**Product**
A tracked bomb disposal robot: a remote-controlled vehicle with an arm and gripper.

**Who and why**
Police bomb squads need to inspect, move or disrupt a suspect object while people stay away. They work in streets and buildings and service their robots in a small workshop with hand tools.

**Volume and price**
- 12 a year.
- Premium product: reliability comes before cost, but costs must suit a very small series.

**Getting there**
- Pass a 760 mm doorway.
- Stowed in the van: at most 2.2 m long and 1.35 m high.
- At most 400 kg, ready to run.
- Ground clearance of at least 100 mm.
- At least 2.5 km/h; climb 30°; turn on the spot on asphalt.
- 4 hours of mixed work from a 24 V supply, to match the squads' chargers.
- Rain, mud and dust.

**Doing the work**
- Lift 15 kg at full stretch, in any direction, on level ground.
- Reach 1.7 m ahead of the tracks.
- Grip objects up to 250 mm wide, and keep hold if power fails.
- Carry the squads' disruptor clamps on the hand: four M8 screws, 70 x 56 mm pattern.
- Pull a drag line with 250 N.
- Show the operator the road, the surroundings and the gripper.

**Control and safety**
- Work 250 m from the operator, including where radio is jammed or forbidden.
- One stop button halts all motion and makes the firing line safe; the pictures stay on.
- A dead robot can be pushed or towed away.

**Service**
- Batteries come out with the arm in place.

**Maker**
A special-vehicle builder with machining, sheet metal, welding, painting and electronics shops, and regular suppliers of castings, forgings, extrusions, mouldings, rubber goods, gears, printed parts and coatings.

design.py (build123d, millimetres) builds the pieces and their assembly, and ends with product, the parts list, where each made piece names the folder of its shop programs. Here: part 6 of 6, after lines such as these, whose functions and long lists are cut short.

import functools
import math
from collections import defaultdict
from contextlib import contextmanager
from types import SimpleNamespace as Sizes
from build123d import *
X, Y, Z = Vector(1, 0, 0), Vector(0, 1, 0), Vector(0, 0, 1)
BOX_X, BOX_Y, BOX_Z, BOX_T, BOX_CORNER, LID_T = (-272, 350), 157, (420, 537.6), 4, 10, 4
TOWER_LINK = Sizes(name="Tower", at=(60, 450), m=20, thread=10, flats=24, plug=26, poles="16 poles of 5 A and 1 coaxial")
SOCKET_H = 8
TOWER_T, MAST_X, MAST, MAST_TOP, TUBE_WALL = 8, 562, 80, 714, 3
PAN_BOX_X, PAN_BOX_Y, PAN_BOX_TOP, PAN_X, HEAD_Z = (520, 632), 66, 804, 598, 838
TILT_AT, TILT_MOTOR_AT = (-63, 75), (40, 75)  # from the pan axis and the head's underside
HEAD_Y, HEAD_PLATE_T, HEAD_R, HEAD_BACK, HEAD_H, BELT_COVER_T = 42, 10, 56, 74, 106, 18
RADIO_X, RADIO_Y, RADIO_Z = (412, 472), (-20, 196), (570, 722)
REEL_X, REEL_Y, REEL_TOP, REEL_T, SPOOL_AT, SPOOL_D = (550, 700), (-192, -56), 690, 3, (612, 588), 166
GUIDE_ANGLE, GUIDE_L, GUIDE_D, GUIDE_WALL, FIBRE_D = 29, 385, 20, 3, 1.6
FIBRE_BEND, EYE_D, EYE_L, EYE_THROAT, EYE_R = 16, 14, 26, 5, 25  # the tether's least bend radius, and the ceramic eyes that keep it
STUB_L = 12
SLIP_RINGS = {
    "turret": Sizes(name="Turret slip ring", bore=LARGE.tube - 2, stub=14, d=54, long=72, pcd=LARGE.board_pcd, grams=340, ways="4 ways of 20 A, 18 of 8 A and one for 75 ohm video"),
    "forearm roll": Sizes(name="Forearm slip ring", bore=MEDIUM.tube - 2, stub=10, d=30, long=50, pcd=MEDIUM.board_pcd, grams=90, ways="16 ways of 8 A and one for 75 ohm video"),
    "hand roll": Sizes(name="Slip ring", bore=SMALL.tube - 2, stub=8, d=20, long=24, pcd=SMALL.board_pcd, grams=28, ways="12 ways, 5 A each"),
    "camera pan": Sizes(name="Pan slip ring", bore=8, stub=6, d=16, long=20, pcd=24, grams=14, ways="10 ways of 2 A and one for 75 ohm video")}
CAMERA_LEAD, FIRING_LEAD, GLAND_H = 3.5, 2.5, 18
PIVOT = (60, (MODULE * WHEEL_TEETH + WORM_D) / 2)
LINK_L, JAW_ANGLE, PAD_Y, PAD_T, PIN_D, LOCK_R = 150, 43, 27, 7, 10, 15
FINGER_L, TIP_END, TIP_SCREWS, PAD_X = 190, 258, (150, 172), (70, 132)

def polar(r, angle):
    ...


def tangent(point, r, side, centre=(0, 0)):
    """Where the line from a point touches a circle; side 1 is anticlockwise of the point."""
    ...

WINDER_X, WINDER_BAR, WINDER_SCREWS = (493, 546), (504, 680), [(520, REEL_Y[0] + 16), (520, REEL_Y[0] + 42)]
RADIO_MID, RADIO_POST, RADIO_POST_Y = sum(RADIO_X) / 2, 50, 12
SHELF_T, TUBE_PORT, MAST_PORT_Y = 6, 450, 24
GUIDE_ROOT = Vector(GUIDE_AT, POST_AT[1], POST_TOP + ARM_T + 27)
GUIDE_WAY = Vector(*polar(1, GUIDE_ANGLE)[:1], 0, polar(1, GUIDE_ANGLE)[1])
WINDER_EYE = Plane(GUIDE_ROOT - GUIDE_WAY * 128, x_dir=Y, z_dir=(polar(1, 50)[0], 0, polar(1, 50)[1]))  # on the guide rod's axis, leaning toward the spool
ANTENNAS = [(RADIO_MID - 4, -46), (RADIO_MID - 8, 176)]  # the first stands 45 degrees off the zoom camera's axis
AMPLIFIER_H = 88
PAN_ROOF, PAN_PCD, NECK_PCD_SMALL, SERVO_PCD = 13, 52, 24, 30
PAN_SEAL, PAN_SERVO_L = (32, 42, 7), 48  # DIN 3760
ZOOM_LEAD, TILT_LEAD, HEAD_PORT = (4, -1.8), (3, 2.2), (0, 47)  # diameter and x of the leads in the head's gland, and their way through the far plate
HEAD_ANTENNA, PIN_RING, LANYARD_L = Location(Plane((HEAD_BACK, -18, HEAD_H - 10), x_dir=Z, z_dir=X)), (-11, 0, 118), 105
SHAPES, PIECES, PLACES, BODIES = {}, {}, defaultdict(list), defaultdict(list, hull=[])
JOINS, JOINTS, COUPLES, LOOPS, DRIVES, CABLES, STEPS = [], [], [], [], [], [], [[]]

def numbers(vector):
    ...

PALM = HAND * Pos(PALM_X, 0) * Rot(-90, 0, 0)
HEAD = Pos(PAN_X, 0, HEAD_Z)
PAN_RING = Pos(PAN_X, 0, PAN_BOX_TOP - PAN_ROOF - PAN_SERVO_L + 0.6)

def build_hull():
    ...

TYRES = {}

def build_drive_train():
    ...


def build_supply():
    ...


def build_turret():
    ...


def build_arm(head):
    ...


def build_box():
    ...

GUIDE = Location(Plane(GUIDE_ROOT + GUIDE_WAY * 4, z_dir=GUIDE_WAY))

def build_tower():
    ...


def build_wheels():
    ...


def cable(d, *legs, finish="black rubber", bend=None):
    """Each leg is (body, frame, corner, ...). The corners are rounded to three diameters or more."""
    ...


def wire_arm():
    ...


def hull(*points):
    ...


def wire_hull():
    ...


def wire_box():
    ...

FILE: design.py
def wire_tower():
    (y, z), wall, back = TOWER_LINK.at, MAST_X - MAST / 2, BOX_X[1] + SOCKET_H + TOWER_LINK.plug
    leave = lambda dy, dz: [(back, y + dy, z + dz), (back + 14, y + dy, z + dz)]
    into_mast = lambda dy: [(wall - 48, y + dy, TUBE_PORT), (wall - 28, MAST_PORT_Y + dy, TUBE_PORT), (MAST_X + 6, MAST_PORT_Y + dy, TUBE_PORT), (MAST_X + 6, dy, MAST_TOP - SHELF_T)]
    servo, far, socket = PAN_BOX_TOP - PAN_ROOF - PAN_SERVO_L, HEAD_Y + HEAD_PLATE_T, HEAD_ANTENNA.position + (6, 13, 0)
    ring, entry = SLIP_RINGS["camera pan"].d / 2, servo - 13
    out_of_head = lambda x, out: (("camera head", PAN_RING, (x, 0, STUB_L)), ("camera head", HEAD, (x, *HEAD_PORT), (x, far + out, HEAD_PORT[1])))
    cable(4, hull(*leave(-2, -2), *into_mast(-3), (PAN_X - 20, -3, servo - 20), (PAN_X - 20, -3, servo)))
    cable(ZOOM_LEAD[0], hull(*leave(-2, 2), *into_mast(3), (MAST_X + 6, 3, entry), (PAN_X - ring, 2, entry)))
    cable(ZOOM_LEAD[0], *out_of_head(ZOOM_LEAD[1], 16), ("camera head", HEAD, (TILT_AT[0], far + 22, TILT_AT[1])), ("camera", HEAD, (TILT_AT[0], 20, TILT_AT[1])))
    cable(TILT_LEAD[0], hull((PAN_X + 22, 0, servo), (PAN_X + 22, 0, entry), (PAN_X + ring, 0, entry)))
    cable(TILT_LEAD[0], *out_of_head(TILT_LEAD[1], GLAND_H + 10), ("camera head", HEAD, *[(TILT_MOTOR_AT[0], out, TILT_MOTOR_AT[1]) for out in (far + GLAND_H + 10, 70 - HEAD_Y)]))
    cable(2.5, ("camera head", HEAD, socket, (socket.X, far + 10, socket.Z), (TILT_AT[0], far + 16, TILT_AT[1] + 2.5)),
          ("camera", HEAD, (TILT_AT[0], 20, TILT_AT[1] + 2.5)))  # from the camera's video transmitter
    cable(4, hull(*leave(2, 2), (RADIO_MID, 110, z + 20), (RADIO_MID, 110, RADIO_Z[0])))
    cable(4, hull(*leave(2, -2), (BOX_X[1] + 54, -70, z - 20), (WINDER_X[0] + 26, -90, z - 20), (WINDER_X[0] + 26, REEL_Y[0] + 54, z - 20)))
    cable(3, hull((WINDER_X[1] - 8, REEL_Y[0] + 54, 446), (WINDER_X[1] - 8, REEL_Y[1] - 14, 446), (SPOOL_AT[0], REEL_Y[1] - 14, 470), (SPOOL_AT[0], REEL_Y[1] - 14, SPOOL_AT[1] - 20)))
    x, y = ANTENNAS[1]
    cable(3, hull((x - 22, y, RADIO_Z[1] + 64), (x - 48, y, RADIO_Z[1] + 64), (x - 44, y - 30, RADIO_Z[1] + 26), (x - 6, y - 40, RADIO_Z[1] + 24), (x - 6, y - 40, RADIO_Z[1])), finish="#b08040 rubber")
    for at, top in ((ANTENNAS[0], RADIO_Z[1]), (ANTENNAS[1], RADIO_Z[1]), (ANTENNAS[1], RADIO_Z[1] + AMPLIFIER_H)):
        cable(2, hull((*at, top - 8), (*at, top - 14)))
    eye, lying, bend = WINDER_EYE.origin, FIBRE_D / 2 + 0.05, FIBRE_BEND + FIBRE_D / 2 + 0.1
    u, v = tangent((eye.X, eye.Z), 76 + lying, 1, SPOOL_AT)
    mouth, down = GUIDE.position + GUIDE_WAY * (GUIDE_L + 19), Y.cross(GUIDE_WAY)
    tip = mouth + down * 40
    loop = [(tip.X + 40 + u, tip.Y + v, lying) for u, v in (polar(120 + 4 * k, 90 + 45 * k) for k in range(9))]
    cable(FIBRE_D, hull((u, eye.Y, v), eye, GUIDE_ROOT, mouth + down * 3, tip, (tip.X + 8, tip.Y, 400), (tip.X + 30, tip.Y + 20, lying), *loop), finish="#f09a38 plastic", bend=bend)


def lay_cables():
    wire_hull(), wire_box(), wire_arm(), wire_tower()


def copies(name):
    return [where * SHAPES[name] for where in PLACES[name]]


if __name__ == "__main__":
    build_hull()
    build_drive_train()
    build_supply()
    build_box()
    build_arm(build_turret())
    build_tower()
    build_wheels()
    lay_cables()
    assembly = Compound(children=[
        *copies("Hull floor"),  # Hull floor
        *copies("Hull nose"),  # Hull nose
        *copies("Deck ledge"),  # Deck ledge
        *copies("Cross beam"),  # Cross beam
        *copies("Turret web"),  # Turret web
        *copies("Hull side"),  # Hull side
        *copies("Weld stud"),  # Weld stud
        *copies("Battery cleat"),  # Battery cleat
        *copies("Cap screw M5x20"),  # Cap screw M5x20
        *copies("Hitch lug"),  # Hitch lug
        *copies("Cap screw M8x20"),  # Cap screw M8x20
        *copies("Hitch block"),  # Hitch block
        *copies("Hitch bar"),  # Hitch bar
        *copies("Dowel 6x30"),  # Dowel 6x30
        *copies("Hitch hook"),  # Hitch hook
        *copies("Cap screw M8x45"),  # Cap screw M8x45
        *copies("Drive camera"),  # Drive camera
        *copies("Cap screw M6x16"),  # Cap screw M6x16
        *copies("Axle housing"),  # Axle housing
        *copies("Bearing 35x72 inner"),  # Bearing 35x72 inner
        *copies("Bearing 35x72 outer"),  # Bearing 35x72 outer
        *copies("Bearing spacer"),  # Bearing spacer
        *copies("Front axle"),  # Front axle
        *copies("Lip seal 45x72"),  # Lip seal 45x72
        *copies("Key 40"),  # Key 40
        *copies("Key 20"),  # Key 20
        *copies("Hub"),  # Hub
        *copies("Hub washer"),  # Hub washer
        *copies("Cap screw M10x20"),  # Cap screw M10x20
        *copies("Sprocket"),  # Sprocket
        *copies("Axle washer"),  # Axle washer
        *copies("Hex screw M8x16"),  # Hex screw M8x16
        *copies("Middle axle"),  # Middle axle
        *copies("Key 28"),  # Key 28
        *copies("Double sprocket"),  # Double sprocket
        *copies("Rear axle"),  # Rear axle
        *copies("Key 100"),  # Key 100
        *copies("Stud washer"),  # Stud washer
        *copies("Idler sprocket"),  # Idler sprocket
        *copies("Slot cover"),  # Slot cover
        *copies("Stud"),  # Stud
        *copies("Hex screw M10x35"),  # Hex screw M10x35
        *copies("Chain"),  # Chain
        *copies("Stud spacer"),  # Stud spacer
        *copies("Hex screw M10x55"),  # Hex screw M10x55
        *copies("Gear motor"),  # Gear motor
        *copies("Gear motor output"),  # Gear motor output
        *copies("Torque arm"),  # Torque arm
        *copies("Traction controller"),  # Traction controller
        *copies("Cap screw M5x10"),  # Cap screw M5x10
        *copies("Main contactor"),  # Main contactor
        *copies("Fuse block"),  # Fuse block
        *copies("Battery"),  # Battery
        *copies("Battery strap"),  # Battery strap
        *copies("Battery pad"),  # Battery pad
        *copies("Cap screw M5x8"),  # Cap screw M5x8
        *copies("Battery lug"),  # Battery lug
        *copies("Post fuse"),  # Post fuse
        *copies("Hex screw M8x12"),  # Hex screw M8x12
        *copies("P-clip 13"),  # P-clip 13
        *copies("P-clip 13 liner"),  # P-clip 13 liner
        *copies("Washer M5"),  # Washer M5
        *copies("Lock nut M5"),  # Lock nut M5
        *copies("P-clip 9"),  # P-clip 9
        *copies("P-clip 9 liner"),  # P-clip 9 liner
        *copies("Charging socket"),  # Charging socket
        *copies("Charging socket nut"),  # Charging socket nut
        *copies("Hull vent"),  # Hull vent
        *copies("Hull vent nut"),  # Hull vent nut
        *copies("Gas outlet"),  # Gas outlet
        *copies("Gas outlet nut"),  # Gas outlet nut
        *copies("Release knob"),  # Release knob
        *copies("Release knob nut"),  # Release knob nut
        *copies("Battery isolator"),  # Battery isolator
        *copies("Battery isolator nut"),  # Battery isolator nut
        *copies("Battery isolator key"),  # Battery isolator key
        *copies("Fuse cover"),  # Fuse cover
        *copies("Fuse cover gasket"),  # Fuse cover gasket
        *copies("Button screw M5x12"),  # Button screw M5x12
        *copies("Deck gasket"),  # Deck gasket
        *copies("Front deck"),  # Front deck
        *copies("Button screw M6x20"),  # Button screw M6x20
        *copies("Battery hatch"),  # Battery hatch
        *copies("Rear deck"),  # Rear deck
        *copies("Hull socket"),  # Hull socket
        *copies("Hull socket nut"),  # Hull socket nut
        *copies("Firing socket"),  # Firing socket
        *copies("Firing socket nut"),  # Firing socket nut
        *copies("Dowel 8x20"),  # Dowel 8x20
        *copies("Box buffer"),  # Box buffer
        *copies("Cable boot"),  # Cable boot
        *copies("Box floor"),  # Box floor
        *copies("Box near wall"),  # Box near wall
        *copies("Box far wall"),  # Box far wall
        *copies("Board standoff"),  # Board standoff
        *copies("Cap screw M3x8"),  # Cap screw M3x8
        *copies("Power board"),  # Power board
        *copies("Cap screw M3x6"),  # Cap screw M3x6
        *copies("Computer"),  # Computer
        *copies("Cap screw M4x8"),  # Cap screw M4x8
        *copies("Stop button"),  # Stop button
        *copies("Stop button nut"),  # Stop button nut
        *copies("Firing switch"),  # Firing switch
        *copies("Firing switch nut"),  # Firing switch nut
        *copies("Tower socket"),  # Tower socket
        *copies("Tower socket nut"),  # Tower socket nut
        *copies("Key switch"),  # Key switch
        *copies("Button screw M4x10"),  # Button screw M4x10
        *copies("Cap screw M8x10"),  # Cap screw M8x10
        *copies("Hull plug"),  # Hull plug
        *copies("Firing plug"),  # Firing plug
        *copies("Tower plug"),  # Tower plug
        *copies("Box lid"),  # Box lid
        *copies("Lid gasket"),  # Lid gasket
        *copies("Latch keeper"),  # Latch keeper
        *copies("Button screw M4x6"),  # Button screw M4x6
        *copies("Hinge wall leaf"),  # Hinge wall leaf
        *copies("Hinge lid leaf"),  # Hinge lid leaf
        *copies("Latch base"),  # Latch base
        *copies("Latch blade"),  # Latch blade
        *copies("Pedestal"),  # Pedestal
        *copies("Large output hub"),  # Large output hub
        *copies("Turret spacer"),  # Turret spacer
        *copies("Large gear case"),  # Large gear case
        *copies("Large flexspline"),  # Large flexspline
        *copies("Large circular spline"),  # Large circular spline
        *copies("Large cable tube"),  # Large cable tube
        *copies("Large motor can"),  # Large motor can
        *copies("Large stator"),  # Large stator
        *copies("Large motor cap"),  # Large motor cap
        *copies("Bearing 30x42 inner"),  # Bearing 30x42 inner
        *copies("Bearing 30x42 outer"),  # Bearing 30x42 outer
        *copies("Cap screw M3x16"),  # Cap screw M3x16
        *copies("Large wave generator"),  # Large wave generator
        *copies("Large rotor shaft"),  # Large rotor shaft
        *copies("Large tube bush"),  # Large tube bush
        *copies("Large rotor"),  # Large rotor
        *copies("Circlip 30"),  # Circlip 30
        *copies("Cap screw M3x30"),  # Cap screw M3x30
        *copies("Large brake"),  # Large brake
        *copies("Large brake disc"),  # Large brake disc
        *copies("Large brake hub"),  # Large brake hub
        *copies("Cap screw M4x25"),  # Cap screw M4x25
        *copies("Large rotor magnet ring"),  # Large rotor magnet ring
        *copies("Large output magnet ring"),  # Large output magnet ring
        *copies("Cap screw M6x80"),  # Cap screw M6x80
        *copies("Board spacer"),  # Board spacer
        *copies("Large driver board"),  # Large driver board
        *copies("Turret slip ring sleeve"),  # Turret slip ring sleeve
        *copies("Turret slip ring rotor"),  # Turret slip ring rotor
        *copies("Turret slip ring body"),  # Turret slip ring body
        *copies("Cap screw M3x25"),  # Cap screw M3x25
        *copies("Cap screw M10x45"),  # Cap screw M10x45
        *copies("Turret neck"),  # Turret neck
        *copies("Bearing 100x140 inner"),  # Bearing 100x140 inner
        *copies("Bearing 100x140 outer"),  # Bearing 100x140 outer
        *copies("Lip seal 110x130"),  # Lip seal 110x130
        *copies("Cap screw M5x50"),  # Cap screw M5x50
        *copies("Turret disc"),  # Turret disc
        *copies("Cap screw M8x25"),  # Cap screw M8x25
        *copies("Turret head"),  # Turret head
        *copies("Cap screw M10x50"),  # Cap screw M10x50
        *copies("Shoulder knuckle"),  # Shoulder knuckle
        *copies("Shoulder output hub"),  # Shoulder output hub
        *copies("Bearing 90x106 inner"),  # Bearing 90x106 inner
        *copies("Bearing 90x106 outer"),  # Bearing 90x106 outer
        *copies("Shoulder gear case"),  # Shoulder gear case
        *copies("Shoulder flexspline"),  # Shoulder flexspline
        *copies("Cap screw M12x20"),  # Cap screw M12x20
        *copies("Shoulder circular spline"),  # Shoulder circular spline
        *copies("Shoulder cable tube"),  # Shoulder cable tube
        *copies("Shoulder motor can"),  # Shoulder motor can
        *copies("Shoulder stator"),  # Shoulder stator
        *copies("Shoulder motor cap"),  # Shoulder motor cap
        *copies("Shoulder wave generator"),  # Shoulder wave generator
        *copies("Shoulder rotor shaft"),  # Shoulder rotor shaft
        *copies("Shoulder rotor"),  # Shoulder rotor
        *copies("Cap screw M8x90"),  # Cap screw M8x90
        *copies("Cap screw M3x14"),  # Cap screw M3x14
        *copies("Lip seal 95x110"),  # Lip seal 95x110
        *copies("Upper tube"),  # Upper tube
        *copies("Elbow fork base"),  # Elbow fork base
        *copies("Flat screw M5x12"),  # Flat screw M5x12
        *copies("Rest plate"),  # Rest plate
        *copies("Flat screw M5x16"),  # Flat screw M5x16
        *copies("Rest buffer"),  # Rest buffer
        *copies("Shoulder far cheek"),  # Shoulder far cheek
        *copies("Shoulder channel cover"),  # Shoulder channel cover
        *copies("Cap screw M8x40"),  # Cap screw M8x40
        *copies("Socket spacer 20"),  # Socket spacer 20
        *copies("Joint socket"),  # Joint socket
        *copies("Joint plug"),  # Joint plug
        *copies("O-ring 132.8"),  # O-ring 132.8
        *copies("Joint dome"),  # Joint dome
        *copies("Button screw M4x8"),  # Button screw M4x8
        *copies("Shoulder near cheek"),  # Shoulder near cheek
        *copies("Bearing 120x136 inner"),  # Bearing 120x136 inner
        *copies("Bearing 120x136 outer"),  # Bearing 120x136 outer
        *copies("O-ring 151.8"),  # O-ring 151.8
        *copies("Harness cover"),  # Harness cover
        *copies("Elbow knuckle"),  # Elbow knuckle
        *copies("Forearm tube"),  # Forearm tube
        *copies("Roll sleeve"),  # Roll sleeve
        *copies("Roll end ring"),  # Roll end ring
        *copies("Flat screw M5x20"),  # Flat screw M5x20
        *copies("Medium output hub"),  # Medium output hub
        *copies("Dowel 6x16"),  # Dowel 6x16
        *copies("Bearing 60x90 inner"),  # Bearing 60x90 inner
        *copies("Bearing 60x90 outer"),  # Bearing 60x90 outer
        *copies("Medium gear case"),  # Medium gear case
        *copies("Medium flexspline"),  # Medium flexspline
        *copies("Medium circular spline"),  # Medium circular spline
        *copies("Medium cable tube"),  # Medium cable tube
        *copies("Medium motor can"),  # Medium motor can
        *copies("Medium stator"),  # Medium stator
        *copies("Medium motor cap"),  # Medium motor cap
        *copies("Bearing 20x32 inner"),  # Bearing 20x32 inner
        *copies("Bearing 20x32 outer"),  # Bearing 20x32 outer
        *copies("Medium wave generator"),  # Medium wave generator
        *copies("Medium rotor shaft"),  # Medium rotor shaft
        *copies("Medium tube bush"),  # Medium tube bush
        *copies("Medium rotor"),  # Medium rotor
        *copies("Circlip 20"),  # Circlip 20
        *copies("Medium brake"),  # Medium brake
        *copies("Medium brake disc"),  # Medium brake disc
        *copies("Medium brake hub"),  # Medium brake hub
        *copies("Cap screw M3x20"),  # Cap screw M3x20
        *copies("Medium rotor magnet ring"),  # Medium rotor magnet ring
        *copies("Medium output magnet ring"),  # Medium output magnet ring
        *copies("Cap screw M5x70"),  # Cap screw M5x70
        *copies("Medium driver board"),  # Medium driver board
        *copies("Forearm slip ring sleeve"),  # Forearm slip ring sleeve
        *copies("Forearm slip ring rotor"),  # Forearm slip ring rotor
        *copies("Forearm slip ring body"),  # Forearm slip ring body
        *copies("Lip seal 70x85"),  # Lip seal 70x85
        *copies("Wrist fork base"),  # Wrist fork base
        *copies("Cap screw M6x40"),  # Cap screw M6x40
        *copies("Fork plug"),  # Fork plug
        *copies("Flat screw M5x10"),  # Flat screw M5x10
        *copies("Elbow far cheek"),  # Elbow far cheek
        *copies("Elbow channel cover"),  # Elbow channel cover
        *copies("Elbow near cheek"),  # Elbow near cheek
        *copies("Bearing 110x126 inner"),  # Bearing 110x126 inner
        *copies("Bearing 110x126 outer"),  # Bearing 110x126 outer
        *copies("O-ring 131.8"),  # O-ring 131.8
        *copies("Wrist knuckle"),  # Wrist knuckle
        *copies("Hand tube"),  # Hand tube
        *copies("Roll housing"),  # Roll housing
        *copies("Small output hub"),  # Small output hub
        *copies("Dowel 4x12"),  # Dowel 4x12
        *copies("Bearing 50x66 inner"),  # Bearing 50x66 inner
        *copies("Bearing 50x66 outer"),  # Bearing 50x66 outer
        *copies("Small gear case"),  # Small gear case
        *copies("Small flexspline"),  # Small flexspline
        *copies("Small circular spline"),  # Small circular spline
        *copies("Small cable tube"),  # Small cable tube
        *copies("Small motor can"),  # Small motor can
        *copies("Small stator"),  # Small stator
        *copies("Small motor cap"),  # Small motor cap
        *copies("Cap screw M3x12"),  # Cap screw M3x12
        *copies("Small wave generator"),  # Small wave generator
        *copies("Small rotor shaft"),  # Small rotor shaft
        *copies("Small rotor"),  # Small rotor
        *copies("Cap screw M4x60"),  # Cap screw M4x60
        *copies("Slip ring sleeve"),  # Slip ring sleeve
        *copies("Slip ring rotor"),  # Slip ring rotor
        *copies("Slip ring body"),  # Slip ring body
        *copies("Bearing 100x116 inner"),  # Bearing 100x116 inner
        *copies("Bearing 100x116 outer"),  # Bearing 100x116 outer
        *copies("Barrel"),  # Barrel
        *copies("Flat screw M4x10"),  # Flat screw M4x10
        *copies("Duct"),  # Duct
        *copies("Duct strip"),  # Duct strip
        *copies("Tool mount"),  # Tool mount
        *copies("Cap screw M5x16"),  # Cap screw M5x16
        *copies("Mount knob"),  # Mount knob
        *copies("Firing terminals"),  # Firing terminals
        *copies("Hand gland"),  # Hand gland
        *copies("Device rail"),  # Device rail
        *copies("Aiming unit"),  # Aiming unit
        *copies("Hand camera"),  # Hand camera
        *copies("Cap screw M4x10"),  # Cap screw M4x10
        *copies("Palm"),  # Palm
        *copies("Jaw motor"),  # Jaw motor
        *copies("Jaw motor shaft"),  # Jaw motor shaft
        *copies("Cap screw M4x20"),  # Cap screw M4x20
        *copies("Bearing 17x35 inner"),  # Bearing 17x35 inner
        *copies("Bearing 17x35 outer"),  # Bearing 17x35 outer
        *copies("Worm"),  # Worm
        *copies("Dowel 5x20"),  # Dowel 5x20
        *copies("Palm nose"),  # Palm nose
        *copies("Bearing 17x40 inner"),  # Bearing 17x40 inner
        *copies("Bearing 17x40 outer"),  # Bearing 17x40 outer
        *copies("Cap screw M6x20"),  # Cap screw M6x20
        *copies("Drive link"),  # Drive link
        *copies("Worm wheel"),  # Worm wheel
        *copies("Dowel 6x55"),  # Dowel 6x55
        *copies("Finger"),  # Finger
        *copies("Dowel 10x55"),  # Dowel 10x55
        *copies("Idler link"),  # Idler link
        *copies("Finger pad"),  # Finger pad
        *copies("Finger tip"),  # Finger tip
        *copies("Tip facing"),  # Tip facing
        *copies("Cap screw M5x12"),  # Cap screw M5x12
        *copies("Grease case"),  # Grease case
        *copies("Palm plate"),  # Palm plate
        *copies("Button screw M6x14"),  # Button screw M6x14
        *copies("Dowel 10x70"),  # Dowel 10x70
        *copies("Dowel 6x20"),  # Dowel 6x20
        *copies("Wrist far cheek"),  # Wrist far cheek
        *copies("Wrist channel cover"),  # Wrist channel cover
        *copies("Cap screw M6x30"),  # Cap screw M6x30
        *copies("Socket spacer 15"),  # Socket spacer 15
        *copies("O-ring 104.8"),  # O-ring 104.8
        *copies("Wrist dome"),  # Wrist dome
        *copies("Wrist near cheek"),  # Wrist near cheek
        *copies("Bearing 80x96 inner"),  # Bearing 80x96 inner
        *copies("Bearing 80x96 outer"),  # Bearing 80x96 outer
        *copies("O-ring 106.8"),  # O-ring 106.8
        *copies("Wrist cap"),  # Wrist cap
        *copies("Tower base"),  # Tower base
        *copies("Mast"),  # Mast
        *copies("Mast cap"),  # Mast cap
        *copies("Radio post"),  # Radio post
        *copies("Radio shelf"),  # Radio shelf
        *copies("Guide post"),  # Guide post
        *copies("Guide arm"),  # Guide arm
        *copies("Reel far cheek"),  # Reel far cheek
        *copies("Grommet"),  # Grommet
        *copies("Pan box"),  # Pan box
        *copies("Lip seal 32x42"),  # Lip seal 32x42
        *copies("Pan servo"),  # Pan servo

        *copies("Pan servo output"),  # Pan servo output
        *copies("Flat screw M3x20"),  # Flat screw M3x20
        *copies("Pan slip ring sleeve"),  # Pan slip ring sleeve
        *copies("Pan slip ring rotor"),  # Pan slip ring rotor
        *copies("Pan slip ring body"),  # Pan slip ring body
        *copies("Camera neck"),  # Camera neck
        *copies("Head body"),  # Head body
        *copies("Flat screw M4x55"),  # Flat screw M4x55
        *copies("Head gland"),  # Head gland
        *copies("Zoom camera"),  # Zoom camera
        *copies("Head far plate"),  # Head far plate
        *copies("Flat screw M4x16"),  # Flat screw M4x16
        *copies("Head near plate"),  # Head near plate
        *copies("Tilt servo"),  # Tilt servo
        *copies("Tilt servo shaft"),  # Tilt servo shaft
        *copies("Flat screw M3x16"),  # Flat screw M3x16
        *copies("Tilt gland"),  # Tilt gland
        *copies("Large pulley"),  # Large pulley
        *copies("Small pulley"),  # Small pulley
        *copies("Tilt belt"),  # Tilt belt
        *copies("Belt cover"),  # Belt cover
        *copies("Folding antenna"),  # Folding antenna
        *copies("Pan box vent"),  # Pan box vent
        *copies("Guide swivel"),  # Guide swivel
        *copies("Guide rod"),  # Guide rod
        *copies("Fibre eye"),  # Fibre eye
        *copies("Guide sleeve"),  # Guide sleeve
        *copies("Guide tip"),  # Guide tip
        *copies("Hex screw M8x25"),  # Hex screw M8x25
        *copies("Reel axle"),  # Reel axle
        *copies("Reel drum"),  # Reel drum
        *copies("Reel fibre"),  # Reel fibre
        *copies("Button screw M8x16"),  # Button screw M8x16
        *copies("Level winder"),  # Level winder
        *copies("Winder carriage"),  # Winder carriage
        *copies("Reel near cheek"),  # Reel near cheek
        *copies("Reel bumper"),  # Reel bumper
        *copies("Radio"),  # Radio
        *copies("Amplifier"),  # Amplifier
        *copies("Whip antenna"),  # Whip antenna
        *copies("Cap screw M8x16"),  # Cap screw M8x16
        *copies("Rim half"),  # Rim half
        *copies("Tyre valve"),  # Tyre valve
        *copies("Tyre"),  # Tyre
        *copies("Hex screw M10x20"),  # Hex screw M10x20
        *copies("Track band"),  # Track band
        *copies("Cord ply"),  # Cord ply
        *copies("Guide strip"),  # Guide strip
    ])
    product = {
        "name": "Tracked bomb disposal robot",
        "yearly": 12,
        "pieces": PIECES,
        "bodies": dict(BODIES),
        "joins": JOINS,
        "joints": JOINTS,
        "loops": LOOPS,
        "couples": COUPLES,
        "drives": DRIVES,
        # each side has its own motor, and the robot steers by their difference; the tyres run on the bands, not on the floor
        "rolls": {"along": [-1, 0, 0], "wheels": [[body, tyre] for body, tyre in TYRES.items()], "driven_by": "left rear wheel"},
        "tools": [{"on": "Palm-1", "at": numbers((PALM * Pos(PIVOT[0] + polar(LINK_L, JAW_ANGLE)[0] + sum(PAD_X) / 2, 0)).position), "payload_kg": 15}],
        "cables": CABLES,
        "order": STEPS[0],
        "show": [
            {"move": {"shoulder": 75, "elbow": 70, "wrist": 20, "jaw": 20, "camera tilt": -15, "left rear wheel": 120, "right rear wheel": 120, "spool": 320, "winder": 15}, "seconds": 2},
            {"move": {"shoulder": 125, "elbow": 110, "wrist": 60, "hand roll": 90, "camera pan": 20}, "seconds": 1.5},
            {"move": {"jaw": -38}, "seconds": 0.7},
            {"move": {"shoulder": 85, "elbow": 80, "turret": 50, "forearm roll": 40, "camera pan": 50, "camera tilt": 10}, "seconds": 1.8},
        ],
        "spec": {"size": [None, 730, None], "grams": 300000, "volts": 24, "run_hours": 4},
    }
